# Folding crop-spraying quadcopter frame, 10 litre

**Who and why**
- State plant-protection services buy by open tender and lend aircraft to village spraying teams.
- Motors and batteries come under separate contracts, so the frame is sold without them.

**What it must do**
- Carry 10 litres of spray liquid; wheelbase 1,400 mm; take-off mass up to 25 kg.
- Spread its nozzles over at least 1.8 m and empty the tank within 7 minutes.
- Fold, with the spray set fitted, into 800 x 800 x 650 mm for a pickup rack.
- Be opened by one person without tools.
- Show its front at a distance.

**What it must fit**
- Motors: four M4 screws on a circle of 30 to 50 mm; 147 N peak thrust each; 30 inch propellers.
- Speed controllers: 84 x 35 x 20 mm, XT90 plugs.
- Battery: 44.4 V, 4 kg, up to 190 x 140 x 70 mm, QS10 plug; 70 A in hover, 250 A at full thrust.
- Filler: the S60 x 6 canister cap (DIN 61) that the services stock.

**Limits**
- Empty frame with spray set: 6.5 kg.
- Hard landing: 5 g at take-off mass.
- Outdoors, in rain, dust and crop chemicals.
- Arms, legs and nozzles must be replaceable in a district workshop with hand tools.

**Volume and price**
- 400 frames a year.
- Tender price about €1,500, with tooling recovered within two years.

# The design

## What the limits mean

Four rotors on a 1,400 mm diagonal stand 990 mm apart. A 30 inch propeller is 762 mm, which leaves 228 mm between tips. Three loads size the structure:

- **Full thrust:** 147 N at 700 mm from the centre.
- **Hard landing:** 25 kg x 9.81 / 4 x 5 = 307 N on each leg.
- **Hanging load:** liquid, battery and tank, about 16 kg.

## Getting 1.4 m into a pickup rack

| Choice | Option | Result |
|---|---|---|
| Arms | Fixed | 990 + 107 mm housing = 1,097 mm wide; too wide |
| | Fold upward | 460 + 363 + 54 = 877 mm high; too high |
| | **Fold sideways, all the same way** | About 711 x 672 mm |
| Nozzles | Under the motors | Only 990 mm apart |
| | One-piece booms | Stand over 900 mm high when raised |
| | **Two-section booms** | 2.05 m open, about 565 mm high folded |
| Tank | Above the body | 486 + 173 = 659 mm on the same legs; too high |
| | **Under the body, between the legs** | Fits; the battery lies on top |

The arms can't fold toward each other in pairs: each is 416 mm long beyond its hinge, and neighbouring hinges are only 477 mm apart. Each arm therefore turns 135° and lies along the next side.

## A body that carries the arms

Two 1.5 mm plates stand 49 mm apart. At the root block's screws, thrust makes 147 N x 0.479 m = 70 N m. The plates take it as a pair of 1.4 kN forces, or 700 N per M3 screw. Two more clamps inside the body steady each tube.

Carbon sheet of 2 mm would save about 0.2 kg over the two plates. The price aim decides for laser-cut 7075. Lightly loaded walls, trays and boom plates are phenolic laminate.

## The arm hinge

A vertical 5 mm pin carries the fold. Thrust makes 147 x 0.363 = 53 N m at the joint and pries the faces open from below. If the lower knuckle took all of it about the top edge, 31 mm away, the pin would see 1,700 N, or 88 MPa in shear.

Opposite the pin, a swing bolt and a lever nut shut the joint by hand. The joint needs an estimated 700 N. On a single lever, a thumb's 45 N on 25 mm gives 1.1 N m. With a greased M6 thread that is 1.1 / (0.22 x 6 mm), about 850 N, but a dry thread, at an estimated 0.44, would leave only 425 N. The nut therefore has two opposite levers. A thumb on one and a finger on the other, with 45 N each, give 2.25 N m: about 850 N dry and 1,700 N greased. That is at the levers' tips; pressed 5 mm further in, they give only 680 N dry. The greased pull makes at most 1,700 N / 10 mm² = 170 MPa in the bolt, at the pellet's hole. The nut's nose sits in a recess, and the nut must turn back three turns before the bolt can swing out. A nylon pellet resists those turns. While the nut is loose, the bolt can swing 16° past the recess, so the hand sets the nose over it before tightening.

The round arm tube sees 147 x 0.307 = 45 N m at the hinge's mouth. Over 623 mm³ that is 72 MPa. The octagonal fixed tube sees 66 N m at the root, under 110 MPa even with the round tube's section.

No motor drives a fold. A disc spring squeezes each arm and boom root between nylon washers: 2 x 0.2 x 800 N x 3.9 mm = 1.25 N m. That is 3.4 N at a rotor, so an arm stays where it is put.

## Motor seats for any tender winner

Four radial slots in a 3 mm plate take circles of 30 to 50 mm. The controller lies underneath, in a room closed by a vented cover. The plate's screws come from below, so a key reaches them with the motor on. Front housings and hinges are red, rear ones black.

## Legs that don't spread

The legs lean 20°, which puts the skids 594 mm apart. At 5 g a leg sees 307 x 0.135 = 41 N m at its socket's mouth, or 160 MPa in the 20 mm tube.

At the body this grows to 46 N m. A 100 mm wide strip of the bottom plate alone would see 1,200 MPa (46 N m / 37.5 mm³). A channel inside the body therefore joins each left and right socket. It sees 46 N m / 272 mm³ = 170 MPa at its screw holes.

## Ten litres without a leak

The tank is one moulding with both necks, and no fixing pierces its wall. Its floor rises toward the rear, with the pump beneath the slope and the sump at the low point. The filler neck's foot is 50 mm below the deck, at the estimated 10 litre level.

A blow mould costs far more than a rotational one and has only 400 tanks a year to pay for it. Rotational moulding serves the price aim. It asks for an even 2.5 mm wall and generous radii, and for slots in rails and tray to absorb shrinkage.

## Pieces and processes

| Pieces | Material | Process |
|---|---|---|
| Top, bottom and motor plates, tank rails | 7075-T6 | Laser-cut, anodised |
| Walls, trays, boom plates | Phenolic laminate | Routed |
| Hinges, root blocks, clamps, sockets, boom joints | 6061-T6 | Milled, anodised |
| Braces, wall posts | 6061-T6 | Sawn and drilled |
| Hinge pins | 420 stainless | Turned, hardened, ground |
| Swing bolts | 7075-T6 | Turned and milled |
| Motor housings, covers, tee halves | PA6-GF30 | Injection-moulded, with draft |
| Canopy | ASA | Injection-moulded |
| Tank | HDPE | Rotationally moulded |
| Arms, legs, skids, booms | Carbon fibre tube | Bought, cut to length |

One tee mould serves eight pieces per frame, and one housing mould serves both colours. Pump, strainer, nozzles, cap, connectors and regulator are bought.

## Power and liquid

The QS10 inlet feeds a varnished distribution board through two 6 AWG leads. Four XT90 sockets serve the arms. Two fused XT30 sockets serve the flight controller and the 12 V pump regulator.

Liquid runs through a valve, a strainer and 8 mm hose to the pump, then through 6 mm hose to four nozzles. A 510 mm loop passes each boom's fold, where the open boom takes 476 mm.

## Assembly and use

1. Fit sockets, braces, electrics, clamps and walls to the bottom plate.
2. Slide in the fixed arms and close the roof.
3. Push in each finished side of the landing gear.
4. Lift the tank between the rails and screw it on from outside.
5. Add booms, outer arms and canopy.

In the field, all four arms open before any nut is turned, since a folded motor housing blocks its neighbour's levers. The booms come down last. Before the arms are folded again, each nut is left with its levers upright, clear of the next housing.

## Check against the brief

| Target | Verdict |
|---|---|
| 10 litres | To be tested by filling |
| 1,400 mm wheelbase, 30 inch propellers | Met; 228 mm between tips |
| Nozzle spread 1.8 m | Met; 2.05 m |
| Empty in 7 minutes | To be tested; 10 / 1.8 L/min = 5.6 minutes expected |
| Folded 800 x 800 x 650 mm | Met; about 711 x 672 x 565 mm |
| Opened without tools | Unfolds with lever nuts and thumb screws; whether one person's hand shuts the joints tightly enough isn't shown |
| Visible front | To be tested at a distance; the front hinges and motor housings are red |
| Motors, controllers, filler cap | Motor slots of 30 to 50 mm and the S60 x 6 neck: met. Controllers: not shown; 0.5 mm under the M4 screw heads must hold every tolerance, so low heads (DIN 7984, 1.2 mm flatter) and a heat test are needed; the XT90 plugs are soldered on after the leads pass the housing's 17 mm hole |
| Battery | Met; 196 x 160 mm tray, and 78 mm between the tray and the screw heads above it, for a 70 mm pack |
| 250 A | To be tested; the inlet is rated 180 A lasting and 400 A peak, but the board's heating must be measured |
| 147 N thrust | Tubes pass, 110 MPa against about 500 for woven carbon along its fibres, and so does the pin, 88 MPa in shear against 200 for even unhardened 420. Knuckle roots aren't shown to last: swings from 0 to an estimated 195 MPa use up 6061-T6's fatigue strength of about 97 MPa, so they need thickening or 7075-T6, then a fatigue test; nylon housings and the hand clamp's pull to be tested |
| 5 g landing | On four legs at once, legs (160 of about 500 MPa) and braces (170 of 240 MPa yield) pass; an uneven touchdown must be worked out; skids, nylon tees, clamp grip and tank inserts to be tested |
| Empty mass 6.5 kg | **Missed**; estimated 7.4 kg. Carbon plates would still leave 7.2 kg, so the buyer must be asked before the tender whether 7.4 kg may stand |
| 25 kg take-off | To be tested; liquid and battery leave 3.6 kg for motors, propellers and electronics, which the buyer must confirm |
| Rain, dust, chemicals | To be tested; the walls are vented, so the board relies on varnish and floor drains |
| Hand-tool repair | Met; a new arm tube or skid needs two holes drilled in place |
| €1,500 and tooling | Not costed; 7075 plates, the rotational mould and shared moulds serve it; parts, labour and tooling over 800 frames must be costed before the tender |

Three dangers remain. The hinges' knuckle roots can crack from fatigue, and an arm can then break away in flight; they must be strengthened and fatigue-tested before release.

With a dry thread the hand clamp has only a fifth in reserve, and that rests on an estimated friction and on pressing at the levers' tips, and leaves out the pellet's drag; if it slackens in flight, an arm can fold. The levers must be lengthened, and the pull measured with a dry thread, before release.

There is also no main fuse or stop button: the pilot disarms by radio, and pulling the battery plug isolates the aircraft. A fuse that opened in flight would stop all four rotors, but without one nothing breaks a short circuit in the 250 A circuit. The buyer must be asked whether the pack is to carry a fuse rated above 250 A. The buyer's flight controller must stop the motors on the ground if the radio fails, so that nobody reaches past turning propellers.

design.py (build123d, millimetres) builds the pieces and their assembly, and ends with product, the parts list, where each made piece names the folder of its shop programs. Its other words: bodies: what moves as one, the first standing still; joins: how the copies of a body hold; joints: a tree, each at 0 in the pose drawn; stops: copies that meet at the end of a range; cables: drawn only; order: each copy with the way it comes from, and how far; show: about six seconds of the product at work; carries: the load of its use; yearly: how many are made in a year; spec: the ratings, loads, sizes and flows of such a product; drives: what moves each axis; tools: tool points with their payload. Part 1 of 3:

FILE: design.py
"""Folding crop-spraying quadcopter frame with a 10 litre tank and two folding booms.

It is sold without motors, speed controllers, propellers, flight controller, radio or battery: the buyer fits them.
The front is -y. Arms 1 and 2 (front left, front right) are red, arms 3 and 4 (rear right, rear left) black.
"""

from math import cos, radians, sin, sqrt, tan

from build123d import *


SHEET = "aluminium 7075-T6"
LAMINATE = "phenolic laminate"
ALLOY = "aluminium 6061-T6"
NYLON = "PA6-GF30"

# Holes, lead-ins and fits
PITCH = {3: 0.5, 4: 0.7, 5: 0.8, 6: 1}
CLEAR = {3: 3.4, 4: 4.5, 5: 5.5}
COUNTERSINK_D = 6.8  # ISO 10642 M3
LEAD_IN = 0.5
TUBE_PLAY = 0.05  # tubes are ground this much under their sockets
SLIT, SLIT_DEPTH = 1.5, 8.8
PINCH_HALF = 6  # half the width of a pinch lug
RUN_OUT = 1.5  # a blind hole is drilled this much deeper than its thread

# Body
BODY_Z, PLATE, BODY_GAP = 434, 1.5, 49
FLOOR_Z = BODY_Z + PLATE
ROOF_Z = FLOOR_Z + BODY_GAP
TOP_Z = ROOF_Z + PLATE
ARM_Z = FLOOR_Z + BODY_GAP / 2
BODY_HALF, FLARE_FROM = 174, 120
CORNER_R, CORNER_HALF = 227, 26
HATCH, HATCH_CUT = 170, 32
SPACER_D, SPACER_THREAD, SPACER_CHAMFER = 6, 8, 0.3
SPACER_AT = (43, 149)
MAST_AT, MAST_PITCH = (0, -128), 20
WALL, WALL_OUT, WALL_LENGTH, WALL_PLAY = 1.5, 173.5, 272, 0.2
VENT_COLUMNS, VENT_PITCH, VENT_W = 7, 14, 7
VENT_ROWS = ((-16, 7), (0, 15), (16, 7))
POST, POST_AT, POST_SCREW_Z = 6, 90, 13
POST_IN = WALL_OUT - WALL - POST / 2
CUTTER_R = 1.6  # inside corners of routed sheet

# Canopy
CANOPY_HALF, CANOPY_CUT, CANOPY_TOP, CANOPY_H, CANOPY_SLOPE = 98, 38, 45, 32, 15
CANOPY_WALL, CANOPY_DRAFT, CANOPY_LIP, CANOPY_EDGE = 2, 3, 2.5, 3
EAR_AT, EAR_R, EAR_FOOT_D = (59, 104), 5.5, 6.4
GASKET, GASKET_GAP = 1.5, 1  # foam, squeezed by a third
PRESS_NUT_HOLE = 4.2  # for M3 self-clinching nuts of hardened stainless steel
DRAIN_AT, DRAIN_D = (24, 160), 5
BRACE_W, BRACE_H, BRACE_WALL, BRACE_LENGTH = 25, 20, 1.5, 338

# Electrics
BOARD, BOARD_T, BOARD_LIFT, BOARD_CORNER = 110, 2, 8, 6
BOARD_Z = FLOOR_Z + BOARD_LIFT
BOARD_TOP = BOARD_Z + BOARD_T
STACK_PITCH, STACK_H, STACK_STUD, STACK_THREAD = 60, 25, 8, 7
TRAY, TRAY_T = 72, 1.5
TRAY_Z = BOARD_TOP + STACK_H
XT90_AT, XT90_PITCH, XT90_HOLE, XT90_BODY = (40, 45), 11, 6, (21, 10.5, 10)
XT30_AT, XT30_PITCH, XT30_HOLE, XT30_BODY = 46, 5, 1.8, (10.2, 5.2, 6.5)
LEAD_AT, LEAD_PITCH, LEAD_HOLE, LEAD_D = 44, 22, 6, 8  # 6 AWG silicone wire
INLET_AT, INLET_BODY, INLET_SCREWS, INLET_PITCH, INLET_PIN, INLET_TOP = (0, 130), (38, 18), 48, 18, 10, 14
PUMP_SOCKET_AT, PUMP_SOCKET_D, PUMP_SOCKET_BACK, PUMP_PLUG = (70, 140), 13, 10, (18.8, 49)  # Weipu SP13
REGULATOR_AT, REGULATOR = (108, 0), (34, 60, 18)
PAD = 1

# Arms
WHEELBASE, JOINT_R, FOLD = 1400, 337, 135
ARM_ANGLES = (225, 315, 45, 135)
REACH = WHEELBASE / 2 - JOINT_R
TUBE, TUBE_WALL, TUBE_CUT, TUBE_EDGE = 30, 1, 6, 5.5
SLEEVE, SLEEVE_CUT, SLEEVE_FLAT, SLEEVE_BEVEL = 35, 7.5, 8.5, 13.9
SOCKET_DEPTH = 40
LUG_DROP, LUG_SCREW, LUG_R = 23.5, 20.4, 2
ROOT_R, ROOT_W, ROOT_T, ROOT_SLEEVE, ROOT_CHAMFER, ROOT_BLEND = 226, 50, 11, 27, 1, 4
ROOT_LUG, ROOT_PINCH, ROOT_SLIT, ROOT_THREAD = (7, 27), (12, 22), 4, 8
ROW_R, ROW_HALF = (221.5, 201, 180), 21  # the root block's screws, then those of the two tube clamps
CLAMP_T, CLAMP_SLIT_Z, CLAMP_NOTCH, CLAMP_THREAD = 6, 8, 5, 7.5
FLANGE_T, FLANGE_HALF, FLANGE_LATCH, FLANGE_EDGE, WIRE_BORE = 11, 18, 21, 3, 26
INNER_LENGTH, INNER_LUG, INNER_PINCH, INNER_SLIT = 58, (-56, -32), (-50, -38), -27
OUTER_LENGTH, OUTER_LUG, OUTER_PINCH, OUTER_SLIT = 56, (30, 54), (36, 48), 25
FIXED_FROM = 172
FIXED_LENGTH = JOINT_R - INNER_LENGTH + SOCKET_DEPTH - FIXED_FROM
PIVOT, PIVOT_D, PIVOT_PLAY = 26, 5, 0.04
KNUCKLE, KNUCKLE_HALF, KNUCKLE_PLAY, KNUCKLE_FLARE = 13, 8, 0.5, 1
KNUCKLE_GAP = (-KNUCKLE_HALF - KNUCKLE_PLAY, KNUCKLE_HALF + KNUCKLE_PLAY)
KNUCKLE_BLEND, GAP_CORNER = 4, 1.5  # radii at the roots of the outer knuckles, which carry the pin's pull into the sleeve
INNER_BLEND, INNER_CORNER = 3, 1  # radii at the root of the inner knuckle: behind it to the sleeve, and before it to the hinge face
RELIEF_D, RELIEF_AT, RELIEF_DEPTH = 3, (-19, KNUCKLE_HALF + 1.5), 13  # beside the inner knuckle, so that the cutter's radius clears the heel
HEEL = (2.3, 7.5)  # the stop face of the folded arm, from and to, behind the pivot
PIN_HEAD_D, PIN_HEAD_H, PIN_SHANK, PIN_THREAD, PIN_SLOT, PIN_CHAMFER, PIN_TIP = 8, 11, 28, 9, 1, 0.3, 0.8
KEY_X, KEY_D, KEY_LENGTH, KEY_DOG, KEY_HOLE = 34, 3, 4, (2, 0.9), 2.1  # a key screw's shoulder seats on the tube, and its dog point ends inside the wall

# Friction pivots of arms and booms. A disc spring under the nut squeezes one ear between two nylon washers:
# 2 x 0.2 x 800 N x 3.9 mm = 1.25 N m, or 3.4 N at a rotor and 3.2 N at the top of a boom
WASHER_D, WASHER_BORE, WASHER, WASHER_SEAT = 10, 5.3, 1, 9.9
WASHER_SUNK = WASHER - KNUCKLE_PLAY
DISC_D, DISC_BORE, DISC_T, DISC_H, DISC_WASHER = 15, 5.2, 0.7, 0.85, 1.2  # 1.25 high when free: the nut goes half a turn on from touching

# Arm clamp
BOLT_AT, BOLT_SHUT, BOLT_OPEN = (-5, 16.5), 50, 85
BOLT_PAST = 34  # with its nut loose, the bolt can swing on to here, where the nut's nose meets the fork
BOLT_D, BOLT_LENGTH, BOLT_CHAMFER, EYE_D, EYE_NECK, EYE_T, BOLT_SLOT = 6, 31, 0.7, 9, 10, 6, 6.2
DOWEL_D, DOWEL_LENGTH, DOWEL_SEAT, EYE_BORE = 4, 28, 3.98, 4.1
PELLET_AT, PELLET_D, PELLET_LENGTH = 24, 2, 5.6  # a nylon pellet across the thread keeps the nut from shaking loose
SLOT_IN, SLOT_FROM = 9.7, 8
SEAT, SEAT_SUNK, SEAT_D, SEAT_TIP, FORK_TIP_HALF, FORK_SHOULDER = 13, 1.5, 10.3, 6.8, 8, 14
HOOK, HOOK_FROM = 4, 22  # the fork's tips stand proud of the hinge face, beyond the inner flange
NUT_D, NUT_NOSE, NUT_DISC, NUT_H, NUT_HUB, NUT_FLUTES, NUT_FLUTE_D = 22, 3.5, 10, 18, 10, 12, 3
LEVER, LEVER_W, LEVER_FROM, NUT_LOOSE = 25, 6, 13.5, 3.25

# Motor housing
HOUSING_R, HOUSING_WALL, HOUSING_TOP, HOUSING_BOTTOM, HOUSING_DRAFT = 53.5, 3, 16, -8, 1
RIM_FROM, RIM_IN = 9, 4.5
NECK_HALF, FLARE_R = 13, 55
RIM_POCKETS, RIM_POCKET_W, RIM_POCKET_R, RIM_POCKET_Z = 20, 9, 49.7, 10.8
SOCKET_D, SOCKET_MOUTH, SOCKET_FLOOR, SOCKET_WIRES, SOCKET_KEY = 37, 108, 66, 17, 78
LEDGE_R, LEDGE_Z = 43, 10
THROAT = ((-54, 19.4), (-41, 29))
HOUSING_EARS, HOUSING_PINCH, HOUSING_SLIT = (-105, -80), (-99, -86), -72
HOUSING_EAR_HALF, HOUSING_EAR_DROP, HOUSING_SCREW_Z, HOUSING_GAP = 4.5, 26, -22, 2
MOTOR_PLATE_D, MOTOR_PLATE_T, MOTOR_SCREW_R, MOTOR_BOSS_D = 95, 3, 41, 8
MOTOR_CENTRE_D, MOTOR_SLOTS, MOTOR_SLOT_W = 19, (15, 25), 4.2  # takes M4 motor screws on circles of 30 to 50
WINDOW_LONG, WINDOW_ACROSS = (33.5, 13, 16), (27, 14, 15)
COVER_D, COVER_T, COVER_PAD, COVER_DRAFT = 100.4, 1.5, 1.2, 2
COVER_VENTS, COVER_VENT, COVER_VENT_PITCH = 7, (28, 5), 11
TROUGH, TROUGH_R, TROUGH_DEPTH = (89, 40), 3.5, 5  # takes an 84 x 35 x 20 speed controller under the motor's screw heads
ARM_FROM = OUTER_LENGTH - SOCKET_DEPTH
ARM_LENGTH = REACH - SOCKET_FLOOR - ARM_FROM

# Landing gear; places on a leg are measured up it from the skid's axis
GEAR_TUBE = 20
SKID_X, SKID_LENGTH, FOAM_D, FOAM_BORE = 297, 540, 40, 19
SKID_Z = FOAM_D / 2
LEG_Y, LEG_TILT, LEG_FROM = 72, 20, 10.5
LEG_TOP = (BODY_Z - SKID_Z) / cos(radians(LEG_TILT))
LEG_LENGTH = 420
LEG_FLOOR = LEG_FROM + LEG_LENGTH - LEG_TOP
LEG_SOCKET_W, LEG_SOCKET_LENGTH, LEG_SOCKET_LUG, LEG_SOCKET_FILLET = 26, 46, (20, -26), 4.2
LEG_FOOT, LEG_FOOT_T, LEG_FOOT_SCREWS, LEG_FOOT_THREAD = 46, 6, (18, 8), 7.5
LEG_PINCH_X, LEG_PINCH = -16.5, (-41.5, -32)
SAW_D, SAW_T, SAW_X, SAW_TO = 40, 1, -27, -38
TEE_D, TEE_HALF, TEE_H, TEE_GAP, TEE_DRAFT = 26, 16, 48, 0.6, 1
TEE_EAR_AT, TEE_EAR_R, TEE_EAR_T, TEE_BOSS_D = (16.5, 39), 4.5, 4, 7.5
FOAM_FROM = LEG_Y + TEE_HALF
FOAM_LENGTH = SKID_LENGTH / 2 - FOAM_FROM
LEG_CLAMP_FACE, LEG_CLAMP_HALF, LEG_CLAMP_EAR, LEG_CLAMP_BACK, LEG_CLAMP_T, LEG_CLAMP_SCREW = 13, 18, 8, 7, 8, 14
SIDE_PLATE = 3
RAIL_T = 4
RAIL_S, RAIL_H, RAIL_HALF, RAIL_SCREW, RAIL_SLOT = 345, 22, 92, 28, 8
BOOM_CLAMP_S = (134, 178)
BOOM_PLATE = ((34, 110), (70, 120), (92, 126), (92, 188), (66, 192), (48, 200))
BOOM_PLATE_HOLES = ((41, 160, 5), (42, 128, 3.4), (52, 150, 3.4))
HOSE_HOLE = (32, 139, 10)

# Booms
BOOM_S, BOOM_Y, BOOM_LIFT, BOOM_UP, BOOM_LEVEL = 160, 11, 15, 5, 90 + LEG_TILT
BOOM_PIVOT_HOLE, FOLD_PIVOT_HOLE, LOCK_HOLE = 5.1, 3.1, 3.2
BOOM_N = LEG_CLAMP_FACE + SIDE_PLATE + BOOM_LIFT
BRACKET_T, BRACKET_STOP, BRACKET_HEEL, BRACKET_FOOT, BRACKET_SCREWS, BRACKET_THREAD = 12, 9, 13, 24, (4, -16), 8.5
FORK, FORK_CUT, FORK_LENGTH, FORK_FLOOR, FORK_EAR_R, FORK_PLAY = 25, 5, 48, 13, 7.5, 0.05
FORK_GAP, FORK_DRAIN = (-BRACKET_T / 2 - KNUCKLE_PLAY, BRACKET_T / 2 + KNUCKLE_PLAY), 4
BUSH_D, BUSH_LENGTH, BUSH_HOLE = 8, 7, 8.1  # the pivot screw's head presses the bracket through this bush
FORK_LUG, FORK_LUG_OUT, FORK_SCREW, FORK_PINCH, FORK_SLIT = (27, 47), 18.5, 15.4, (32, 42), 22
BOOM_FOLD, OUTER_BOOM_LENGTH = 385, 355
FOLD_AF, FOLD_CUT, FOLD_LENGTH, FOLD_FLOOR, FOLD_BORE = 24, 5, 32, 2, 17
FOLD_PIVOT, FOLD_LUG, FOLD_LUG_T, FOLD_WASHER = 16.5, 8, 5, 0.5
FOLD_PINCH_Z, FOLD_PINCH_Y, FOLD_PINCH_OUT, FOLD_PINCH_L, FOLD_SLIT = -27, 14.9, 18, 8, -13
LOCK_D, LOCK_LENGTH, LOCK_OUT = 3, 10, 5
INNER_BOOM_LENGTH = BOOM_FOLD - FOLD_FLOOR - FORK_FLOOR
NOZZLE_OFF, NOZZLE_PIPE, NOZZLE_PORT, NOZZLE_CLAMP_AT = 24, 13, 42, 22
INNER_NOZZLE, OUTER_NOZZLE = 162, 18
NOZZLE_CLAMP_WALL, NOZZLE_CLAMP_T, NOZZLE_CLAMP_SCREW = 3, 8, 14
NOZZLE_CAP_AT, NOZZLE_CAP_LENGTH = 39, 26
PORT_THREAD, PORT_DEPTH, FITTING_H = 9.7, 7, 13  # G1/8

# Tank: rows are height, half width, length to the front and to the rear, and corner cut, inside the edge radius.
# Liquid reaches the foot of the neck at 10 L; the room above that stays air.
TANK_WALL, HULL_EDGE, TANK_EDGE, TANK_BLEND, TANK_BELT = 2.5, 22, 12, 3, 290
TANK_KEEL, TANK_BILGE, SLOPE_FROM, SLOPE = 197, 246, 30, 30  # the floor rises toward the filler
SLOPE_RUN = (TANK_BILGE - TANK_KEEL) / tan(radians(SLOPE))
TANK_ROWS = ((TANK_KEEL, 113, 138, SLOPE_FROM, 4), (TANK_BILGE, 121, 161, SLOPE_FROM + SLOPE_RUN, 9), (TANK_BELT, 123, 168, 168, 13), (326, 119, 122, 122, 14))
TANK_BOTTOM, TANK_DECK = TANK_KEEL - HULL_EDGE, TANK_ROWS[-1][0] + HULL_EDGE
RIDGE_ROWS = ((310, 113, 125, 122), (358, 116, 123, 108))  # height, inner and outer x, half length
INSERT_FLANGE, TRAY_LIFT = 1, 2  # the straps that come with the pack pass under the tray
TANK_INSERT, TRAY_INSERT = (5, 10, 10, INSERT_FLANGE), (3, 6, 8, TRAY_LIFT)  # thread, body, length in the wall, flange
POCKET_EDGE = 1
PAD_N = LEG_CLAMP_FACE + RAIL_T + INSERT_FLANGE  # the side pads lie this far inside the legs
PAD_TOP, PAD_BOTTOM, PAD_ROOT, PAD_HALF = 353, 215, 110, 40
FILLER_AT, FILLER_ROOT, FILLER_R, FILLER_Z, FILLER_EDGE = (-190, 150), (-85, 115), 44, (258, 298), 22
NECK, NECK_H = (55, 60, 6), 21  # root, crest and pitch of the S60 x 6 canister thread, DIN 61
NECK_TOP = FILLER_Z[1] + NECK_H
THREAD_FROM, THREAD_LAND, THREAD_PLAY = 4, 1.5, 0.3  # one moulded turn, below the neck's rim
SUMP_Y, SUMP_R, SUMP_FLAT, SUMP_Z, OUTLET, OUTLET_H = -30, 56, 25, 165, (32, 36, 5), 18
OUTLET_Z, NECK_LAND = SUMP_Z - OUTLET_H, 3.5
CAP_D, CAP_H, CAP_TOP, CAP_RIBS, CAP_SEAL, CAP_SEAL_GAP, VENT_D = 73, 21, 2.5, 24, 2, 1.7, 6
OUTLET_PORT, VALVE_X, VALVE_D, BOWL_X, BOWL_D, BOWL_Y, SUCTION_D = (92, 0, -18), 34, 14, 64, 30, (-10, -55), 8
BATTERY_TRAY, BATTERY_TRAY_T, TRAY_SCREWS, TRAY_EAR_R = (196, 160), 3, (88, 86), 10
TRAY_SLOT = 3  # the tray's screws stand in slots that point to its middle, for the tank's shrinkage
PUMP_X, PUMP_FEET, PUMP_FOOT_H, PUMP_DROP = 25, (50, 72), 4, 35
MOUNT_D, MOUNT_NECK, MOUNT_H, MOUNT_SLEEVE, MOUNT_FLANGE, PUMP_PLATE = 14, 10, 8, 7, 1, 2
PUMP_PORT = (68, 40)

UP, DOWN = (0, 0, 1), (0, 0, -1)
ON_FACE = (Align.CENTER, Align.CENTER, Align.MIN)


def turned(x, y, angle):
    """The point (x, y) turned about the origin."""
    a = radians(angle)
    return x * cos(a) - y * sin(a), x * sin(a) + y * cos(a)


def eight(x, y):
    """A point and its mirror image, on each of the four sides."""
    return [turned(s * x, y, a) for a in (0, 90, 180, 270) for s in (1, -1)]


def four(x, y):
    return [(x, y), (-x, y), (-x, -y), (x, -y)]


def arm_rows(rows):
    return [turned(r, s * ROW_HALF, a) for a in ARM_ANGLES for r in rows for s in (1, -1)]


def leg_x(z):
    return SKID_X - (z - SKID_Z) * tan(radians(LEG_TILT))


def octagon(width, cut, edge=0, height=None):
    with BuildSketch() as s:
        Rectangle(width, height or width)
        chamfer(s.vertices(), cut)
        if edge:
            fillet(s.vertices(), edge)
    return s.sketch


def outline(points, edge=0):
    with BuildSketch() as s:
        Polygon(*points, align=None)
        if edge:
            fillet(s.vertices(), edge)
    return s.sketch


def block(x, y, z, mode=Mode.ADD):
    """A box between two values on each axis."""
    with Locations((sum(x) / 2, sum(y) / 2, sum(z) / 2)):
        Box(abs(x[1] - x[0]), abs(y[1] - y[0]), abs(z[1] - z[0]), mode=mode)


def rod(at, way, d, length, mode=Mode.ADD):
    with Locations(Plane(origin=at, z_dir=way)):
        Cylinder(d / 2, length, align=ON_FACE, mode=mode)


def hole(at, way, d, depth):
    rod(at, way, d, depth, Mode.SUBTRACT)


def tapped(at, way, d, depth):
    hole(at, way, d - PITCH[d], depth + RUN_OUT)
    hole(at, way, d, depth)


def lead_in(at, way, d, size=LEAD_IN):
    with Locations(Plane(origin=at, z_dir=way)):
        Cone(d / 2 + size, d / 2, size, align=ON_FACE, mode=Mode.SUBTRACT)


def pinch_hole(at, way, half):
    """Across a slit: clear on the near side, tapped M3 on the far one."""
    hole(Vector(at) - Vector(way) * half, way, CLEAR[3], half)
    hole(at, way, 3, half)


def pinch_lug(plane, lug, slit, drop, inner, screws, screw_drop):
    """A slit lug on a sleeve. The plane's x runs along the sleeve and its z away from it."""
    seat = plane.offset(inner)
    with BuildSketch() as pad:
        with Locations((sum(lug) / 2, 0)):
            RectangleRounded(abs(lug[1] - lug[0]), 2 * PINCH_HALF, LUG_R)
    extrude(seat * pad.sketch, amount=drop - inner)
    with BuildSketch() as cut:
        with Locations((sum(slit) / 2, 0)):
            SlotCenterToCenter(abs(slit[1] - slit[0]), SLIT)
    extrude(plane.offset(drop) * cut.sketch, amount=-SLIT_DEPTH, mode=Mode.SUBTRACT)
    for x in screws:
        pinch_hole(plane.from_local_coords((x, 0, screw_drop)), plane.y_dir, PINCH_HALF)


UNDERSIDE = Plane(origin=(0, 0, 0), x_dir=(1, 0, 0), z_dir=DOWN)


# ---------------------------------------------------------------- body

def body_outline():
    corner = [(BODY_HALF, FLARE_FROM), turned(CORNER_R, -CORNER_HALF, 45), turned(CORNER_R, CORNER_HALF, 45), (FLARE_FROM, BODY_HALF)]
    return outline([turned(x, y, a) for a in (0, 90, 180, 270) for x, y in corner], 3)


LEG_FEET = [(x + u, y + v) for x, y in four(leg_x(BODY_Z), LEG_Y) for u, v in four(*LEG_FOOT_SCREWS)]
BRACE_HOLES = [(x, y - LEG_Y) for x, y in LEG_FEET if y > 0]
STACK = four(STACK_PITCH / 2, STACK_PITCH / 2)
INLET_HOLES = [(INLET_AT[0] + s * INLET_SCREWS / 2, INLET_AT[1]) for s in (1, -1)]


def make_top_plate():
    with BuildPart() as p:
        with BuildSketch():
            add(body_outline())
            add(octagon(HATCH, HATCH_CUT, 6), mode=Mode.SUBTRACT)
            with Locations(*arm_rows(ROW_R), *eight(*SPACER_AT)):
                Circle(CLEAR[3] / 2, mode=Mode.SUBTRACT)
            with Locations(*eight(*EAR_AT)):
                Circle(PRESS_NUT_HOLE / 2, mode=Mode.SUBTRACT)
            with Locations(MAST_AT):  # for an antenna mast
                with Locations((0, 0), *four(MAST_PITCH / 2, MAST_PITCH / 2)):
                    Circle(1.5, mode=Mode.SUBTRACT)
        extrude(amount=PLATE)
    return p.part


def make_bottom_plate():
    with BuildPart() as p:
        with BuildSketch():
            add(body_outline())
            with Locations(*arm_rows(ROW_R), *eight(*SPACER_AT), *eight(POST_AT, POST_IN), *LEG_FEET, *STACK, *INLET_HOLES):
                Circle(CLEAR[3] / 2, mode=Mode.SUBTRACT)
            with Locations(INLET_AT):
                RectangleRounded(INLET_BODY[0] + 0.4, INLET_BODY[1] + 0.4, 2, mode=Mode.SUBTRACT)
            with Locations(PUMP_SOCKET_AT):
                Circle(PUMP_SOCKET_D / 2 + 0.1, mode=Mode.SUBTRACT)
            with Locations(*four(*DRAIN_AT)):  # drains, far from the board
                Circle(DRAIN_D / 2, mode=Mode.SUBTRACT)
        extrude(amount=PLATE)
    return p.part


def make_leg_brace():
    with BuildPart() as p:
        block((-BRACE_LENGTH / 2, BRACE_LENGTH / 2), (-BRACE_W / 2, BRACE_W / 2), (0, BRACE_H))
        block((-BRACE_LENGTH / 2, BRACE_LENGTH / 2), (BRACE_WALL - BRACE_W / 2, BRACE_W / 2 - BRACE_WALL), (BRACE_WALL, BRACE_H), Mode.SUBTRACT)
        for x, y in BRACE_HOLES:
            hole((x, y, 0), UP, CLEAR[3], BRACE_WALL)
    return p.part


def make_side_wall():
    with BuildPart() as p:
        with BuildSketch():
            Rectangle(WALL_LENGTH, BODY_GAP - 2 * WALL_PLAY)
            for y, high in VENT_ROWS:
                with Locations((0, y)), GridLocations(VENT_PITCH, 1, VENT_COLUMNS, 1):
                    RectangleRounded(VENT_W, high, CUTTER_R, mode=Mode.SUBTRACT)
            with Locations(*four(POST_AT, POST_SCREW_Z)):
                Circle(CLEAR[3] / 2, mode=Mode.SUBTRACT)
        extrude(amount=WALL)
    return p.part


POST_LENGTH = BODY_GAP - 2 * WALL_PLAY
POST_THREAD = 6
POST_HOLES = (BODY_GAP / 2 - POST_SCREW_Z, BODY_GAP / 2 + POST_SCREW_Z)


def make_wall_post():
    with BuildPart() as p:
        Box(POST, POST, POST_LENGTH, align=ON_FACE)
        tapped((0, 0, 0), UP, 3, POST_THREAD)
        for z in POST_HOLES:
            hole((0, POST / 2, z), (0, -1, 0), 3, POST)
    return p.part


def make_spacer():
    with BuildPart() as p:
        Cylinder(SPACER_D / 2, BODY_GAP, align=ON_FACE)
        chamfer(p.edges().filter_by(GeomType.CIRCLE), SPACER_CHAMFER)
        tapped((0, 0, 0), UP, 3, SPACER_THREAD)
        tapped((0, 0, BODY_GAP), DOWN, 3, SPACER_THREAD)
    return p.part


def canopy_skin(inset):
    """An octagonal skirt under four roof facets and a flat top; with an inset, the room inside it."""
    slope = radians(CANOPY_SLOPE)
    top = CANOPY_TOP - inset * tan(slope / 2)
    drop = CANOPY_H - inset
    with BuildPart() as p:
        extrude(octagon(2 * (CANOPY_HALF - inset), CANOPY_CUT - inset * (2 - sqrt(2))), amount=CANOPY_H + 1, taper=CANOPY_DRAFT)
        with BuildSketch(Plane.XY.offset(drop)):
            Rectangle(2 * top, 2 * top)
        with BuildSketch(Plane.XY.offset(-1)):
            Rectangle(*[2 * (top + (drop + 1) / tan(slope))] * 2)
        loft(ruled=True, mode=Mode.INTERSECT)
        if not inset:
            fillet([e for e in p.edges() if e.bounding_box().max.Z > 1], CANOPY_EDGE)
    return p.part


def canopy_rim(out):
    return octagon(2 * (CANOPY_HALF + out), CANOPY_CUT + out * (2 - sqrt(2)), CANOPY_EDGE + max(out, 0))


def make_canopy():
    with BuildPart() as p:
        add(canopy_skin(0))
        with BuildSketch():
            add(canopy_rim(CANOPY_LIP))
            with Locations(*eight(*EAR_AT)):
                Circle(EAR_R)
        extrude(amount=CANOPY_WALL)
        with BuildSketch():  # feet, which stop the screws from crushing the gasket
            with Locations(*eight(*EAR_AT)):
                Circle(EAR_FOOT_D / 2)
        extrude(amount=-GASKET_GAP)
        add(canopy_skin(CANOPY_WALL), mode=Mode.SUBTRACT)
        with Locations(*eight(*EAR_AT)):
            Hole(CLEAR[3] / 2)
    return p.part


def make_canopy_gasket():
    with BuildPart() as p:
        with BuildSketch():
            add(canopy_rim(CANOPY_LIP))
            add(canopy_rim(-CANOPY_WALL - 1), mode=Mode.SUBTRACT)
        extrude(amount=GASKET)
    return p.part


XT90_PLACES = four(*XT90_AT)
XT30_PLACES = [(XT30_AT, 0), (-XT30_AT, 0)]


def make_distribution_board():
    with BuildPart() as p:
        with BuildSketch():
            RectangleRounded(BOARD, BOARD, BOARD_CORNER)
            with Locations(*STACK):
                Circle(1.6, mode=Mode.SUBTRACT)
            with Locations(*XT90_PLACES), GridLocations(XT90_PITCH, 1, 2, 1):
                Circle(XT90_HOLE / 2, mode=Mode.SUBTRACT)
            with Locations(*XT30_PLACES), GridLocations(1, XT30_PITCH, 1, 2):
                Circle(XT30_HOLE / 2, mode=Mode.SUBTRACT)
            with Locations((0, LEAD_AT)), GridLocations(LEAD_PITCH, 1, 2, 1):
                Circle(LEAD_HOLE / 2, mode=Mode.SUBTRACT)
        extrude(amount=BOARD_T)
    return p.part


def make_controller_tray():  # for the buyer's flight controller
    with BuildPart() as p:
        with BuildSketch():
            RectangleRounded(TRAY, TRAY, 6)
            with Locations(*STACK):
                Circle(CLEAR[3] / 2, mode=Mode.SUBTRACT)
            with GridLocations(56, 1, 2, 1):  # for cable ties
                SlotOverall(24, 5, rotation=90, mode=Mode.SUBTRACT)
        extrude(amount=TRAY_T)
    return p.part


# ---------------------------------------------------------------- arms: x runs out along the arm

def octagon_socket(x, way, depth):
    """The seat of the octagonal tube, with its lead-in."""
    mouth = Plane(origin=(x, 0, 0), x_dir=(0, 1, 0), z_dir=(way, 0, 0))
    extrude(mouth * octagon(TUBE, TUBE_CUT, TUBE_EDGE), amount=depth, mode=Mode.SUBTRACT)
    wide = octagon(TUBE + 2 * LEAD_IN, TUBE_CUT + LEAD_IN * (2 - sqrt(2)), TUBE_EDGE + LEAD_IN)
    extrude(mouth * wide, amount=LEAD_IN, taper=45, mode=Mode.SUBTRACT)


def make_root_block():
    with BuildPart() as p:
        block((-ROOT_T, 0), (-ROOT_W / 2, ROOT_W / 2), (-BODY_GAP / 2, BODY_GAP / 2))
        chamfer(p.edges().filter_by(Axis.Z), ROOT_CHAMFER)
        extrude(Plane.YZ * octagon(SLEEVE, SLEEVE_CUT), amount=ROOT_SLEEVE)
        fillet(p.faces().filter_by(Axis.X).sort_by(Axis.X)[1].inner_wires()[0].edges(), ROOT_BLEND)
        block((0, ROOT_LUG[0]), (-SLEEVE / 2, SLEEVE / 2), (-BODY_GAP / 2, -SLEEVE / 2), Mode.SUBTRACT)
        octagon_socket(ROOT_SLEEVE, -1, ROOT_SLEEVE + ROOT_T)
        pinch_lug(UNDERSIDE, ROOT_LUG, (ROOT_SLIT, ROOT_SLEEVE), LUG_DROP, SLEEVE / 2, ROOT_PINCH, LUG_SCREW)
        for y, z in four(ROW_HALF, BODY_GAP / 2):
            tapped((ROW_R[0] - ROOT_R, y, z), (0, 0, -z), 3, ROOT_THREAD)
    return p.part


CLAMP_FEET = [(y, z) for y, z in four(ROW_HALF, BODY_GAP / 2) if y < 0 or z < 0]
CLAMP_JAW = BODY_GAP / 2 - CLAMP_SLIT_Z + SLIT / 2  # from the top to the thread under the slit


def make_tube_clamp():  # three short screws fix it to the plates, and a long one draws its slit shut
    with BuildPart() as p:
        with BuildSketch(Plane.YZ):
            Rectangle(ROOT_W, BODY_GAP)
            with GridLocations(1, BODY_GAP + 2, 1, 2):
                RectangleRounded(TUBE, 2 * (CLAMP_NOTCH + 1), 4.5, mode=Mode.SUBTRACT)
        extrude(amount=CLAMP_T / 2, both=True)
        octagon_socket(CLAMP_T / 2, -1, CLAMP_T)
        block((-CLAMP_T, CLAMP_T), (0, ROOT_W), (CLAMP_SLIT_Z - SLIT / 2, CLAMP_SLIT_Z + SLIT / 2), Mode.SUBTRACT)
        for y, z in CLAMP_FEET:
            tapped((0, y, z), (0, 0, -z), 3, CLAMP_THREAD)
        hole((0, ROW_HALF, CLAMP_SLIT_Z), UP, CLEAR[3], BODY_GAP)
        tapped((0, ROW_HALF, BODY_GAP / 2 - CLAMP_JAW), DOWN, 3, CLAMP_THREAD)
    return p.part


def fixed_tube_section(inset):
    return octagon(TUBE - 2 * inset, TUBE_CUT - inset * (2 - sqrt(2)), TUBE_EDGE - inset)


def make_fixed_tube():
    with BuildPart() as p:
        with BuildSketch(Plane.YZ):
            add(fixed_tube_section(TUBE_PLAY / 2))
            add(fixed_tube_section(TUBE_WALL), mode=Mode.SUBTRACT)
        extrude(amount=FIXED_LENGTH)
    return p.part


def knuckle_corners(size):
    """An octagonal knuckle about its pivot, anticlockwise from the +x face."""
    return [turned(size / 2, s * size / 2 * tan(radians(22.5)), a) for a in (0, 90, 180, 270) for s in (-1, 1)]


def bolt_point(along, across=0):
    """A point beside the shut swing bolt."""
    x, y = turned(along, across, BOLT_SHUT)
    return BOLT_AT[0] + x, BOLT_AT[1] + y


def pivot_hole(half):
    hole((0, -PIVOT, -half), UP, PIVOT_D, 2 * half)


def flared_mouth(gap, tip):
    """The lead-in of a fork's gap; the fork's tips point along the sketch's -x."""
    out, deep = 2 * KNUCKLE_FLARE, tip + KNUCKLE_FLARE
    return outline([(deep - out, gap[0] - out), (deep, gap[0]), (deep, gap[1]), (deep - out, gap[1] + out)])


INNER_BLEND_PLAN = [(-y, s * z) for s in (1, -1) for y, z in ((SLEEVE / 2, SLEEVE / 2 - SLEEVE_CUT), (SLEEVE / 2 + INNER_BLEND, KNUCKLE_HALF))[::s]]


def make_inner_hinge():
    k, side = knuckle_corners(KNUCKLE), PIVOT - FLANGE_HALF
    with BuildPart() as p:
        block((-FLANGE_T, 0), (-FLANGE_HALF, FLANGE_LATCH), (-FLANGE_HALF, FLANGE_HALF))
        fillet(p.edges().filter_by(Axis.X), FLANGE_EDGE)
        extrude(Plane.YZ.offset(-FLANGE_T) * octagon(SLEEVE, SLEEVE_CUT), amount=FLANGE_T - INNER_LENGTH)
        knuckle = [(0, side), (-FLANGE_T, side), (-FLANGE_T, FLANGE_T + k[6][0] + k[6][1]), k[6], k[7], k[0], k[1], k[2], (0, KNUCKLE / 2)]
        with BuildSketch(Pos(0, -PIVOT)) as plan:
            Polygon(*knuckle, align=None)
            fillet(plan.vertices().sort_by_distance((0, KNUCKLE / 2, 0))[0], INNER_CORNER)
        extrude(amount=RELIEF_AT[1], both=True)
        extrude(Plane.YZ.offset(-FLANGE_T) * outline(INNER_BLEND_PLAN), amount=-INNER_BLEND)
        hole((-FLANGE_T - INNER_BLEND, -SLEEVE / 2 - INNER_BLEND, -SLEEVE / 2), UP, 2 * INNER_BLEND, SLEEVE)
        octagon_socket(-INNER_LENGTH, 1, SOCKET_DEPTH)
        hole((0, 0, 0), (-1, 0, 0), WIRE_BORE, INNER_LENGTH)
        lead_in((0, 0, 0), (-1, 0, 0), WIRE_BORE)
        pinch_lug(UNDERSIDE, INNER_LUG, (-INNER_LENGTH, INNER_SLIT), LUG_DROP, SLEEVE / 2, INNER_PINCH, LUG_SCREW)
        block((-SLOT_IN, 0), (SLOT_FROM, FLANGE_LATCH), (-BOLT_SLOT / 2, BOLT_SLOT / 2), Mode.SUBTRACT)
        hole((*BOLT_AT, -FLANGE_HALF), UP, DOWEL_SEAT, DOWEL_LENGTH + 1)
        with BuildSketch(Plane.YZ):  # the knuckle's flanks run into the reliefs
            with Locations(*[(RELIEF_AT[0] - PIVOT / 2, s * RELIEF_AT[1]) for s in (1, -1)]):
                SlotCenterToCenter(PIVOT, RELIEF_D)
        extrude(amount=RELIEF_DEPTH, both=True, mode=Mode.SUBTRACT)
        pivot_hole(KNUCKLE_HALF)
        hole((0, -PIVOT, -KNUCKLE_HALF), UP, WASHER_SEAT, WASHER_SUNK)
    return p.part


HEEL_FACE = [turned(-back, PIVOT - FLANGE_HALF - 0.05, FOLD) for back in HEEL]
HEEL_TIP = HEEL_FACE[1][1] - PIVOT
BOLT_WAY = (*turned(1, 0, BOLT_SHUT), 0)


def knuckle_blend(sleeve):
    """The fillet between a sleeve and the backs of the outer knuckles; it runs out in the sleeve's top and bottom flats."""
    with BuildPart() as p:
        block((0, FLANGE_T), (-PIVOT, PIVOT), (-PIVOT, PIVOT))
        extrude(sleeve, amount=OUTER_LENGTH - FLANGE_T)
        fillet(p.faces().filter_by(Axis.X).sort_by(Axis.X)[1].inner_wires()[0].edges(), KNUCKLE_BLEND)
        block((FLANGE_T, FLANGE_T + KNUCKLE_BLEND), (-PIVOT, 0), (-SLEEVE / 2, SLEEVE / 2), Mode.INTERSECT)
    return p.part


def make_outer_hinge():
    k, side, heel = knuckle_corners(KNUCKLE), PIVOT - FLANGE_HALF, HEEL_FACE
    knuckle = [(FLANGE_T, side), (0, side), (0, KNUCKLE / 2), k[3], k[4], k[5], *heel, (FLANGE_T, heel[1][1] - heel[1][0] + FLANGE_T)]
    tip = bolt_point(SEAT + SEAT_SUNK, SEAT_TIP)
    hook = [(-HOOK, tip[1] - (HOOK + tip[0]) * tan(radians(BOLT_SHUT))), (-HOOK, HOOK_FROM), (0, HOOK_FROM)]
    seat_end = tip[1] - (FLANGE_T - tip[0]) / tan(radians(BOLT_SHUT))
    facets = [turned(x, y, a) for a in (0, 90, 180, 270) for x, y in ((SLEEVE / 2, SLEEVE_FLAT), (SLEEVE_BEVEL, SLEEVE_BEVEL), (SLEEVE_FLAT, SLEEVE / 2))]
    sleeve = Plane.YZ.offset(FLANGE_T) * outline(facets)
    with BuildPart() as p:
        extrude(outline([(0, -FLANGE_HALF), (FLANGE_T, -FLANGE_HALF), (FLANGE_T, seat_end), tip, *hook]), amount=FLANGE_HALF, both=True)
        taper = [(-PIVOT, FLANGE_HALF), (FORK_SHOULDER, FLANGE_HALF), (tip[1], FORK_TIP_HALF)]
        extrude(Plane.YZ * outline([(y, -z) for y, z in taper] + taper[::-1]), amount=FLANGE_T, both=True, mode=Mode.INTERSECT)
        extrude(Pos(0, -PIVOT) * outline(knuckle), amount=FLANGE_HALF, both=True)
        extrude(sleeve, amount=OUTER_LENGTH - FLANGE_T)
        add(knuckle_blend(sleeve))
        with BuildSketch(Plane.YZ):
            with Locations((-FLANGE_HALF - PIVOT / 2, 0)):
                RectangleRounded(PIVOT, KNUCKLE_GAP[1] - KNUCKLE_GAP[0], GAP_CORNER)
        extrude(amount=OUTER_LENGTH, both=True, mode=Mode.SUBTRACT)
        hole((OUTER_LENGTH, 0, 0), (-1, 0, 0), TUBE, SOCKET_DEPTH)
        lead_in((OUTER_LENGTH, 0, 0), (-1, 0, 0), TUBE)
        hole((0, 0, 0), (1, 0, 0), WIRE_BORE, OUTER_LENGTH)
        lead_in((0, 0, 0), (1, 0, 0), WIRE_BORE)
        pinch_lug(UNDERSIDE, OUTER_LUG, (OUTER_SLIT, OUTER_LENGTH), LUG_DROP, SLEEVE / 2, OUTER_PINCH, LUG_SCREW)
        block((-HOOK, FLANGE_T + 0.3), (SLOT_FROM, tip[1]), (-BOLT_SLOT / 2, BOLT_SLOT / 2), Mode.SUBTRACT)
        hole((*bolt_point(SEAT), 0), BOLT_WAY, SEAT_D, 2 * SEAT_SUNK)  # the nut's nose sits in this recess
        hole((KEY_X, 0, 0), UP, KEY_D, SLEEVE)
        extrude(Plane.YZ * flared_mouth(KNUCKLE_GAP, HEEL_TIP), amount=FLANGE_T, both=True, mode=Mode.SUBTRACT)
        pivot_hole(FLANGE_HALF)
        hole((0, -PIVOT, 0), UP, PIN_HEAD_D, FLANGE_HALF)
        lead_in((0, -PIVOT, FLANGE_HALF), DOWN, PIN_HEAD_D)
        lead_in((0, -PIVOT, KNUCKLE_GAP[0]), DOWN, PIVOT_D, PIN_CHAMFER)
    return p.part


def make_hinge_pin():  # its head runs in the upper knuckle and bears on the middle one
    with BuildPart() as p:
        rod((0, 0, 0), UP, PIN_HEAD_D - PIVOT_PLAY, PIN_HEAD_H)
        chamfer(p.edges().filter_by(GeomType.CIRCLE).sort_by(Axis.Z)[0], PIN_CHAMFER)
        rod((0, 0, 0), DOWN, PIVOT_D - PIVOT_PLAY, PIN_SHANK)
        rod((0, 0, -PIN_SHANK), DOWN, PIVOT_D, PIN_THREAD)  # M5-6g, whose crests stay 0.02 under the bores
        chamfer(p.edges().filter_by(GeomType.CIRCLE).sort_by(Axis.Z)[0], PIN_TIP)
        block((-PIN_HEAD_D, PIN_HEAD_D), (-PIN_SLOT / 2, PIN_SLOT / 2), (PIN_HEAD_H - PIN_SLOT, PIN_HEAD_H), Mode.SUBTRACT)
    return p.part


def make_swing_bolt():
    with BuildPart() as p:
        with BuildSketch(Plane.XZ):
            with BuildLine():
                RadiusArc((0, -EYE_D / 2), (EYE_D / 2, 0), -EYE_D / 2)
                Polyline((EYE_D / 2, 0), (EYE_D / 2, EYE_NECK), (BOLT_D / 2, EYE_NECK), (BOLT_D / 2, BOLT_LENGTH - BOLT_CHAMFER), (BOLT_D / 2 - BOLT_CHAMFER, BOLT_LENGTH), (0, BOLT_LENGTH), (0, -EYE_D / 2))
            make_face()
        revolve(axis=Axis.Z)
        for s in (1, -1):
            block((s * EYE_T / 2, s * EYE_D), (-EYE_D, EYE_D), (-EYE_D, EYE_NECK), Mode.SUBTRACT)
        for z, d in ((0, EYE_BORE), (PELLET_AT, PELLET_D)):
            hole((-EYE_D, 0, z), (1, 0, 0), d, 2 * EYE_D)
    return p.part


def make_clamp_nut():
    with BuildPart() as p:
        rod((0, 0, 0), UP, NUT_HUB, NUT_H)
        with BuildSketch(Plane.XY.offset(NUT_NOSE)):
            Circle(NUT_D / 2)
            with PolarLocations(NUT_D / 2 + 0.8, NUT_FLUTES, 180 / NUT_FLUTES):
                Circle(NUT_FLUTE_D / 2 + 0.1, mode=Mode.SUBTRACT)
        extrude(amount=NUT_DISC - NUT_NOSE)
        with BuildSketch(Plane.XY.offset(NUT_DISC)):  # two opposite levers, for thumb and finger
            RectangleRounded(2 * LEVER, LEVER_W, 2)
        extrude(amount=NUT_H - NUT_DISC)
        with BuildSketch(Plane.XY):  # the levers stand clear of the arm's sleeve
            Circle(LEVER + 2)
            Circle(NUT_D / 2, mode=Mode.SUBTRACT)
        extrude(amount=LEVER_FROM, mode=Mode.SUBTRACT)
        hole((0, 0, 0), UP, BOLT_D, NUT_H)
    return p.part


def tube(d, length):
    rod((0, 0, 0), UP, d - TUBE_PLAY, length)
    hole((0, 0, 0), UP, d - 2 * TUBE_WALL, length)


ARM_KEYS = (KEY_X - ARM_FROM, REACH - SOCKET_KEY - ARM_FROM)


def make_arm_tube():  # its two key holes are drilled through hinge and housing, with the motor seat set level
    with BuildPart() as p:
        tube(TUBE, ARM_LENGTH)
        for z in ARM_KEYS:
            hole((0, 0, z), (-1, 0, 0), KEY_HOLE, TUBE)
    return p.part


def housing_outline(inset, z):
    """The round of the housing, flaring into its neck."""
    r, flare = HOUSING_R - inset, FLARE_R + inset
    cy = NECK_HALF + FLARE_R
    cx = sqrt((HOUSING_R + FLARE_R) ** 2 - cy**2)
    x, y = -cx * r / (r + flare), cy * r / (r + flare)
    with BuildSketch() as s:
        with BuildLine():
            ThreePointArc((x, -y), (r, 0), (x, y))
            RadiusArc((x, y), (-cx, cy - flare), flare)
            Line((-cx, cy - flare), (-cx, flare - cy))
            RadiusArc((-cx, flare - cy), (x, -y), flare)
        make_face()
    return Pos(0, 0, z) * s.sketch


MOTOR_SCREWS = [turned(MOTOR_SCREW_R, 0, a) for a in (45, 135, 225, 315)]
MOTOR_SEAT_Z = HOUSING_TOP - MOTOR_PLATE_T
COVER_SEAT_Z = HOUSING_BOTTOM + COVER_T


def housing_throat():
    """The hollow under the flare, between the socket's floor and the round; air and the motor leads pass here."""
    x, belly = HOUSING_WALL - SOCKET_FLOOR, -SOCKET_D / 2 - 1
    levels = [(belly, 0), (RIM_FROM - 2, 0.6), (HOUSING_TOP - 1, 4.8)]
    with BuildPart() as p:
        loft([Pos(0, 0, z) * outline([(u + 0.02 * z, s * (v - inset)) for s in (1, -1) for u, v in ((x, 15), *THROAT)[::s]]) for z, inset in levels], ruled=True)
        revolve(Plane.XZ * outline([(0, belly), (-2 * x, belly), (-2 * x, HOUSING_TOP - 1.5), (-x - 2, HOUSING_TOP - 1.5), (HOUSING_R - 1.5, MOTOR_SEAT_Z - 0.5), (HOUSING_R - HOUSING_WALL, LEDGE_Z), (0, LEDGE_Z)]), Axis.Z, mode=Mode.INTERSECT)
    return p.part


def housing_moulding():
    """The housing before its socket is bored and its cross holes are drilled."""
    draft, inner, throat = tan(radians(HOUSING_DRAFT)), HOUSING_R - HOUSING_WALL, housing_throat()
    with BuildPart() as p:
        rod((-SOCKET_MOUTH, 0, 0), (1, 0, 0), SOCKET_D, SOCKET_MOUTH - LEDGE_R)
        extrude(Plane.XZ * outline([(HOUSING_WALL - SOCKET_FLOOR - 0.2, HOUSING_BOTTOM), (0, HOUSING_BOTTOM), (0, -SOCKET_D), (HOUSING_WALL - SOCKET_FLOOR - 0.8, -SOCKET_D)]), amount=SOCKET_D, both=True, mode=Mode.SUBTRACT)
        chamfer(p.edges().filter_by(GeomType.CIRCLE).sort_by(Axis.X)[0], 1)
        ramp = [(0, HOUSING_TOP - 1), (HOUSING_R - RIM_IN - 4, HOUSING_TOP - 1), (HOUSING_R + 8, SOCKET_D / 2 + 0.5), (0, SOCKET_D / 2 + 0.5)]
        revolve(Plane.XZ * outline(ramp), Axis.Z, mode=Mode.SUBTRACT)
        levels = ((-HOUSING_BOTTOM * draft, HOUSING_BOTTOM), (0, 0), (RIM_FROM * draft, RIM_FROM), (RIM_IN, HOUSING_TOP))
        loft([housing_outline(*level) for level in levels], ruled=True)
        with BuildSketch(Plane.XY.offset(-TUBE / 2)):
            with Locations((sum(HOUSING_EARS) / 2, 0)):
                RectangleRounded(HOUSING_EARS[1] - HOUSING_EARS[0], 2 * HOUSING_EAR_HALF + 0.14, LUG_R)
        extrude(amount=TUBE / 2 - HOUSING_EAR_DROP, taper=0.6)
        seat = MOTOR_PLATE_D / 2 + 0.15
        room = [(0, -SOCKET_D), (inner + 0.6, -SOCKET_D), (inner - 0.2, LEDGE_Z - 4), (inner - 4.5, LEDGE_Z), (LEDGE_R, LEDGE_Z), (LEDGE_R - 0.1, MOTOR_SEAT_Z),
                (seat, MOTOR_SEAT_Z), (seat + 0.15, SOCKET_D / 2), (0, SOCKET_D / 2)]
        revolve(Plane.XZ * outline(room), Axis.Z, mode=Mode.SUBTRACT)
        add(throat, mode=Mode.SUBTRACT)
        with BuildSketch(Plane.XY.offset(MOTOR_SEAT_Z)):
            with Locations(*MOTOR_SCREWS):
                Circle(MOTOR_BOSS_D / 2)
        extrude(amount=COVER_SEAT_Z - MOTOR_SEAT_Z, taper=HOUSING_DRAFT)
        with Locations(*[(x, y, COVER_SEAT_Z) for x, y in MOTOR_SCREWS]):
            Cone(CLEAR[3] / 2 + 0.2, CLEAR[3] / 2, MOTOR_SEAT_Z - COVER_SEAT_Z, align=ON_FACE, mode=Mode.SUBTRACT)
        with BuildSketch(Plane.XY.offset(RIM_POCKET_Z)):  # pockets round the rim, left out beside the neck
            with PolarLocations(RIM_POCKET_R + 3, RIM_POCKETS - 5, start_angle=-126, angular_range=270):
                Rectangle(6, RIM_POCKET_W)
        extrude(amount=HOUSING_TOP - RIM_POCKET_Z + 0.5, taper=-2, mode=Mode.SUBTRACT)
        with BuildSketch(Plane.XY.offset(1 - TUBE / 2)):
            with Locations(((HOUSING_SLIT - SOCKET_MOUTH) / 2 - 2, 0)):
                SlotCenterToCenter(SOCKET_MOUTH + HOUSING_SLIT + 4, HOUSING_GAP)
        extrude(amount=TUBE / 2 - HOUSING_EAR_DROP - 2, taper=-0.6, mode=Mode.SUBTRACT)
    return p.part


def make_motor_housing():
    moulding = housing_moulding()
    with BuildPart() as p:
        add(moulding)
        hole((-SOCKET_MOUTH, 0, 0), (1, 0, 0), TUBE, SOCKET_MOUTH - SOCKET_FLOOR)
        lead_in((-SOCKET_MOUTH, 0, 0), (1, 0, 0), TUBE)
        hole((-SOCKET_FLOOR, 0, 0), (1, 0, 0), SOCKET_WIRES, 2 * HOUSING_WALL)
        for x in HOUSING_PINCH:
            hole((x, -TUBE / 2, HOUSING_SCREW_Z), (0, 1, 0), CLEAR[3], TUBE)
        hole((-SOCKET_KEY, 0, 0), UP, KEY_D, SOCKET_D)
    return p.part


def make_motor_plate():
    with BuildPart() as p:
        with BuildSketch():
            Circle(MOTOR_PLATE_D / 2)
            Circle(MOTOR_CENTRE_D / 2, mode=Mode.SUBTRACT)
            with PolarLocations(sum(MOTOR_SLOTS) / 2, 4, 45):
                SlotCenterToCenter(MOTOR_SLOTS[1] - MOTOR_SLOTS[0], MOTOR_SLOT_W, mode=Mode.SUBTRACT)
            with PolarLocations(WINDOW_LONG[0], 2):
                RectangleRounded(*WINDOW_LONG[1:], 2, mode=Mode.SUBTRACT)
            with PolarLocations(WINDOW_ACROSS[0], 2, 90):
                add(octagon(WINDOW_ACROSS[1], 2.5, 2, WINDOW_ACROSS[2]), mode=Mode.SUBTRACT)
        extrude(amount=MOTOR_PLATE_T)
        for x, y in MOTOR_SCREWS:  # tapped: the screws come from below, where a key reaches them with the motor on
            hole((x, y, 0), UP, 3, MOTOR_PLATE_T)
    return p.part

def trough(wall):
    """The hollow in the motor cover; with a wall, its outside."""
    with BuildPart() as p:
        with BuildSketch(Plane.XY.offset(COVER_T)):
            RectangleRounded(TROUGH[0] + 2 * wall, TROUGH[1] + 2 * wall, TROUGH_R + wall)
        extrude(amount=-TROUGH_DEPTH - wall, taper=COVER_DRAFT)
        fillet(p.faces().sort_by(Axis.Z)[0].edges(), 0.8 + wall)
    return p.part


def make_motor_cover():  # closes the speed controller's room
    outside, hollow = trough(COVER_T), trough(0)
    with BuildPart() as p:
        rod((0, 0, 0), UP, COVER_D, COVER_T)
        add(outside)
        add(hollow, mode=Mode.SUBTRACT)
        with BuildSketch():
            with Locations(*MOTOR_SCREWS):
                Circle(MOTOR_BOSS_D / 2)
        extrude(amount=-COVER_PAD)
        with BuildSketch():
            with Locations(*MOTOR_SCREWS):
                Circle(CLEAR[3] / 2)
            with GridLocations(COVER_VENT_PITCH, 1, COVER_VENTS, 1):
                SlotOverall(*COVER_VENT, rotation=90)
        extrude(amount=2 * TROUGH_DEPTH, both=True, mode=Mode.SUBTRACT)
    return p.part


# ---------------------------------------------------------------- landing gear: z runs up the leg, x outward

def foot_point(along, down=0):
    """On a leg socket's flange, which lies level under the body."""
    return turned(along, -down, -LEG_TILT)


def make_leg_socket():
    half, lug_x, lug_z = LEG_SOCKET_W / 2, -LEG_SOCKET_LUG[0], LEG_SOCKET_LUG[1]
    under = lambda x: (x, -LEG_FOOT_T / cos(radians(LEG_TILT)) - x * tan(radians(LEG_TILT)))
    corners = [under(half), under(-half), (-half, lug_z + 4)]
    with BuildPart() as p:
        with BuildSketch(Plane.XZ) as side:
            Polygon((lug_x, -LEG_SOCKET_LENGTH), (half, -LEG_SOCKET_LENGTH), corners[0], foot_point(LEG_FOOT / 2, LEG_FOOT_T), foot_point(LEG_FOOT / 2), foot_point(-LEG_FOOT / 2),
                    foot_point(-LEG_FOOT / 2, LEG_FOOT_T), corners[1], corners[2], (lug_x, lug_z - 3), align=None)
            fillet([side.vertices().sort_by_distance((*c, 0))[0] for c in corners], LEG_SOCKET_FILLET)
        extrude(amount=half, both=True)
        hole((0, 0, -LEG_SOCKET_LENGTH), UP, GEAR_TUBE, LEG_SOCKET_LENGTH + LEG_FLOOR)
        lead_in((0, 0, -LEG_SOCKET_LENGTH), UP, GEAR_TUBE)
        with BuildSketch(Plane.XZ):  # the path of a slitting saw
            with Locations((SAW_X, SAW_TO - SAW_D / 2)):
                SlotCenterToCenter(SAW_D, SAW_D, rotation=90)
        extrude(amount=SAW_T / 2, both=True, mode=Mode.SUBTRACT)
        for z in LEG_PINCH:
            hole((LEG_PINCH_X, -half, z), (0, 1, 0), CLEAR[3], LEG_SOCKET_W)
        for u, y in four(*LEG_FOOT_SCREWS):
            (x, z), (dx, dz) = foot_point(u), foot_point(0, 1)
            tapped((x, y, z), (dx, 0, dz), 3, LEG_FOOT_THREAD)
    return p.part


def make_leg():
    with BuildPart() as p:
        tube(GEAR_TUBE, LEG_LENGTH)
    return p.part


SKID_HOLES = (SKID_LENGTH / 2 - LEG_Y, SKID_LENGTH / 2 + LEG_Y)


def make_skid():  # drilled through its two tees
    with BuildPart() as p:
        tube(GEAR_TUBE, SKID_LENGTH)
        for z in SKID_HOLES:
            hole((-GEAR_TUBE, 0, z), (1, 0, 0), CLEAR[3], 2 * GEAR_TUBE)
    return p.part


def make_skid_sleeve():
    with BuildPart() as p:
        rod((0, 0, 0), UP, FOAM_D, FOAM_LENGTH)
        hole((0, 0, 0), UP, FOAM_BORE, FOAM_LENGTH)
    return p.part


def make_tee_half():
    face, r = TEE_GAP / 2, TEE_D / 2
    with BuildPart() as p:
        rod((0, -TEE_HALF - 1, 0), (0, 1, 0), TEE_D, 2 * TEE_HALF + 2)
        rod((0, 0, 0), UP, TEE_D - 0.4, TEE_H + 1)
        with BuildSketch(Plane.YZ.offset(face)):  # the ends, with their draft
            with Locations((0, (TEE_H - r - 2) / 2)):
                Rectangle(2 * TEE_HALF, TEE_H + r + 2)
        extrude(amount=TEE_D, taper=TEE_DRAFT, mode=Mode.INTERSECT)
        with BuildSketch(Plane.YZ.offset(face)):
            with Locations((0, TEE_EAR_AT[1])):
                SlotCenterToCenter(2 * TEE_EAR_AT[0], 2 * TEE_EAR_R)
        extrude(amount=TEE_EAR_T, taper=TEE_DRAFT)
        with BuildSketch(Plane.YZ.offset(face)):
            Circle(TEE_BOSS_D / 2 + 0.4)
        extrude(amount=r + 0.5 - face, taper=2 * TEE_DRAFT)
        hole((0, -TEE_D, 0), (0, 1, 0), GEAR_TUBE, 2 * TEE_D)
        hole((0, 0, 0), UP, GEAR_TUBE, 2 * TEE_H)
        for y, z in ((0, 0), TEE_EAR_AT, (-TEE_EAR_AT[0], TEE_EAR_AT[1])):
            with Locations(Plane(origin=(0, y, z), z_dir=(1, 0, 0))):
                Cone(CLEAR[3] / 2, CLEAR[3] / 2 + 0.2, r + 1, align=ON_FACE, mode=Mode.SUBTRACT)
    return p.part


def make_leg_clamp():
    half = [(LEG_CLAMP_FACE, LEG_CLAMP_HALF), (-LEG_CLAMP_EAR, LEG_CLAMP_HALF), (-LEG_CLAMP_FACE, LEG_CLAMP_BACK)]
    with BuildPart() as p:
        with BuildSketch():
            add(outline(half + [(x, -y) for x, y in half[::-1]], 1.5))
            Circle(GEAR_TUBE / 2, mode=Mode.SUBTRACT)
            Rectangle(SLIT, LEG_CLAMP_HALF, align=(Align.CENTER, Align.MIN), mode=Mode.SUBTRACT)
        extrude(amount=LEG_CLAMP_T / 2, both=True)
        lead_in((0, 0, LEG_CLAMP_T / 2), DOWN, GEAR_TUBE)
        for s in (1, -1):
            pinch_hole((0, s * LEG_CLAMP_SCREW, 0), (-1, 0, 0), LEG_CLAMP_FACE)
    return p.part


def make_rail_clamp():  # its screws pass through it into the rail, so that they are tightened from outside with the tank in place
    with BuildPart() as p:
        with BuildSketch():
            RectangleRounded(2 * LEG_CLAMP_FACE, 2 * LEG_CLAMP_HALF, 1)
            Circle(GEAR_TUBE / 2, mode=Mode.SUBTRACT)
            Rectangle(SLIT, LEG_CLAMP_HALF, align=(Align.CENTER, Align.MIN), mode=Mode.SUBTRACT)
        extrude(amount=LEG_CLAMP_T / 2, both=True)
        lead_in((0, 0, LEG_CLAMP_T / 2), DOWN, GEAR_TUBE)
        for s in (1, -1):
            hole((LEG_CLAMP_FACE, s * LEG_CLAMP_SCREW, 0), (-1, 0, 0), CLEAR[3], 2 * LEG_CLAMP_FACE)
    return p.part


CLAMP_SCREW_Y = [y + s * LEG_CLAMP_SCREW for y in (LEG_Y, -LEG_Y) for s in (1, -1)]


def make_tank_rail():
    with BuildPart() as p:
        with BuildSketch():
            RectangleRounded(2 * RAIL_HALF, RAIL_H, 5)
            with Locations(*[(y, 0) for y in CLAMP_SCREW_Y]):  # tapped
                Circle(3 / 2, mode=Mode.SUBTRACT)
            Circle(CLEAR[5] / 2, mode=Mode.SUBTRACT)
            with GridLocations(2 * RAIL_SCREW, 1, 2, 1):  # slots, for the tank's shrinkage
                SlotOverall(RAIL_SLOT, CLEAR[5], mode=Mode.SUBTRACT)
        extrude(amount=RAIL_T)
    return p.part


def make_boom_plate():  # the same either way round
    with BuildPart() as p:
        with BuildSketch():
            add(outline([*BOOM_PLATE, *[(-y, s) for y, s in BOOM_PLATE[::-1]]], 4))
            with Locations(*[(y, s) for y in CLAMP_SCREW_Y for s in BOOM_CLAMP_S]):
                Circle(CLEAR[3] / 2, mode=Mode.SUBTRACT)
            with Locations(*[(y, BOOM_S + z) for y in (BOOM_Y, -BOOM_Y) for z in BRACKET_SCREWS]):
                Circle(CLEAR[4] / 2, mode=Mode.SUBTRACT)
            for y, s, d in (*BOOM_PLATE_HOLES, HOSE_HOLE):
                with Locations((y, s), (-y, s)):
                    Circle(d / 2, mode=Mode.SUBTRACT)
        extrude(amount=SIDE_PLATE)
    return p.part
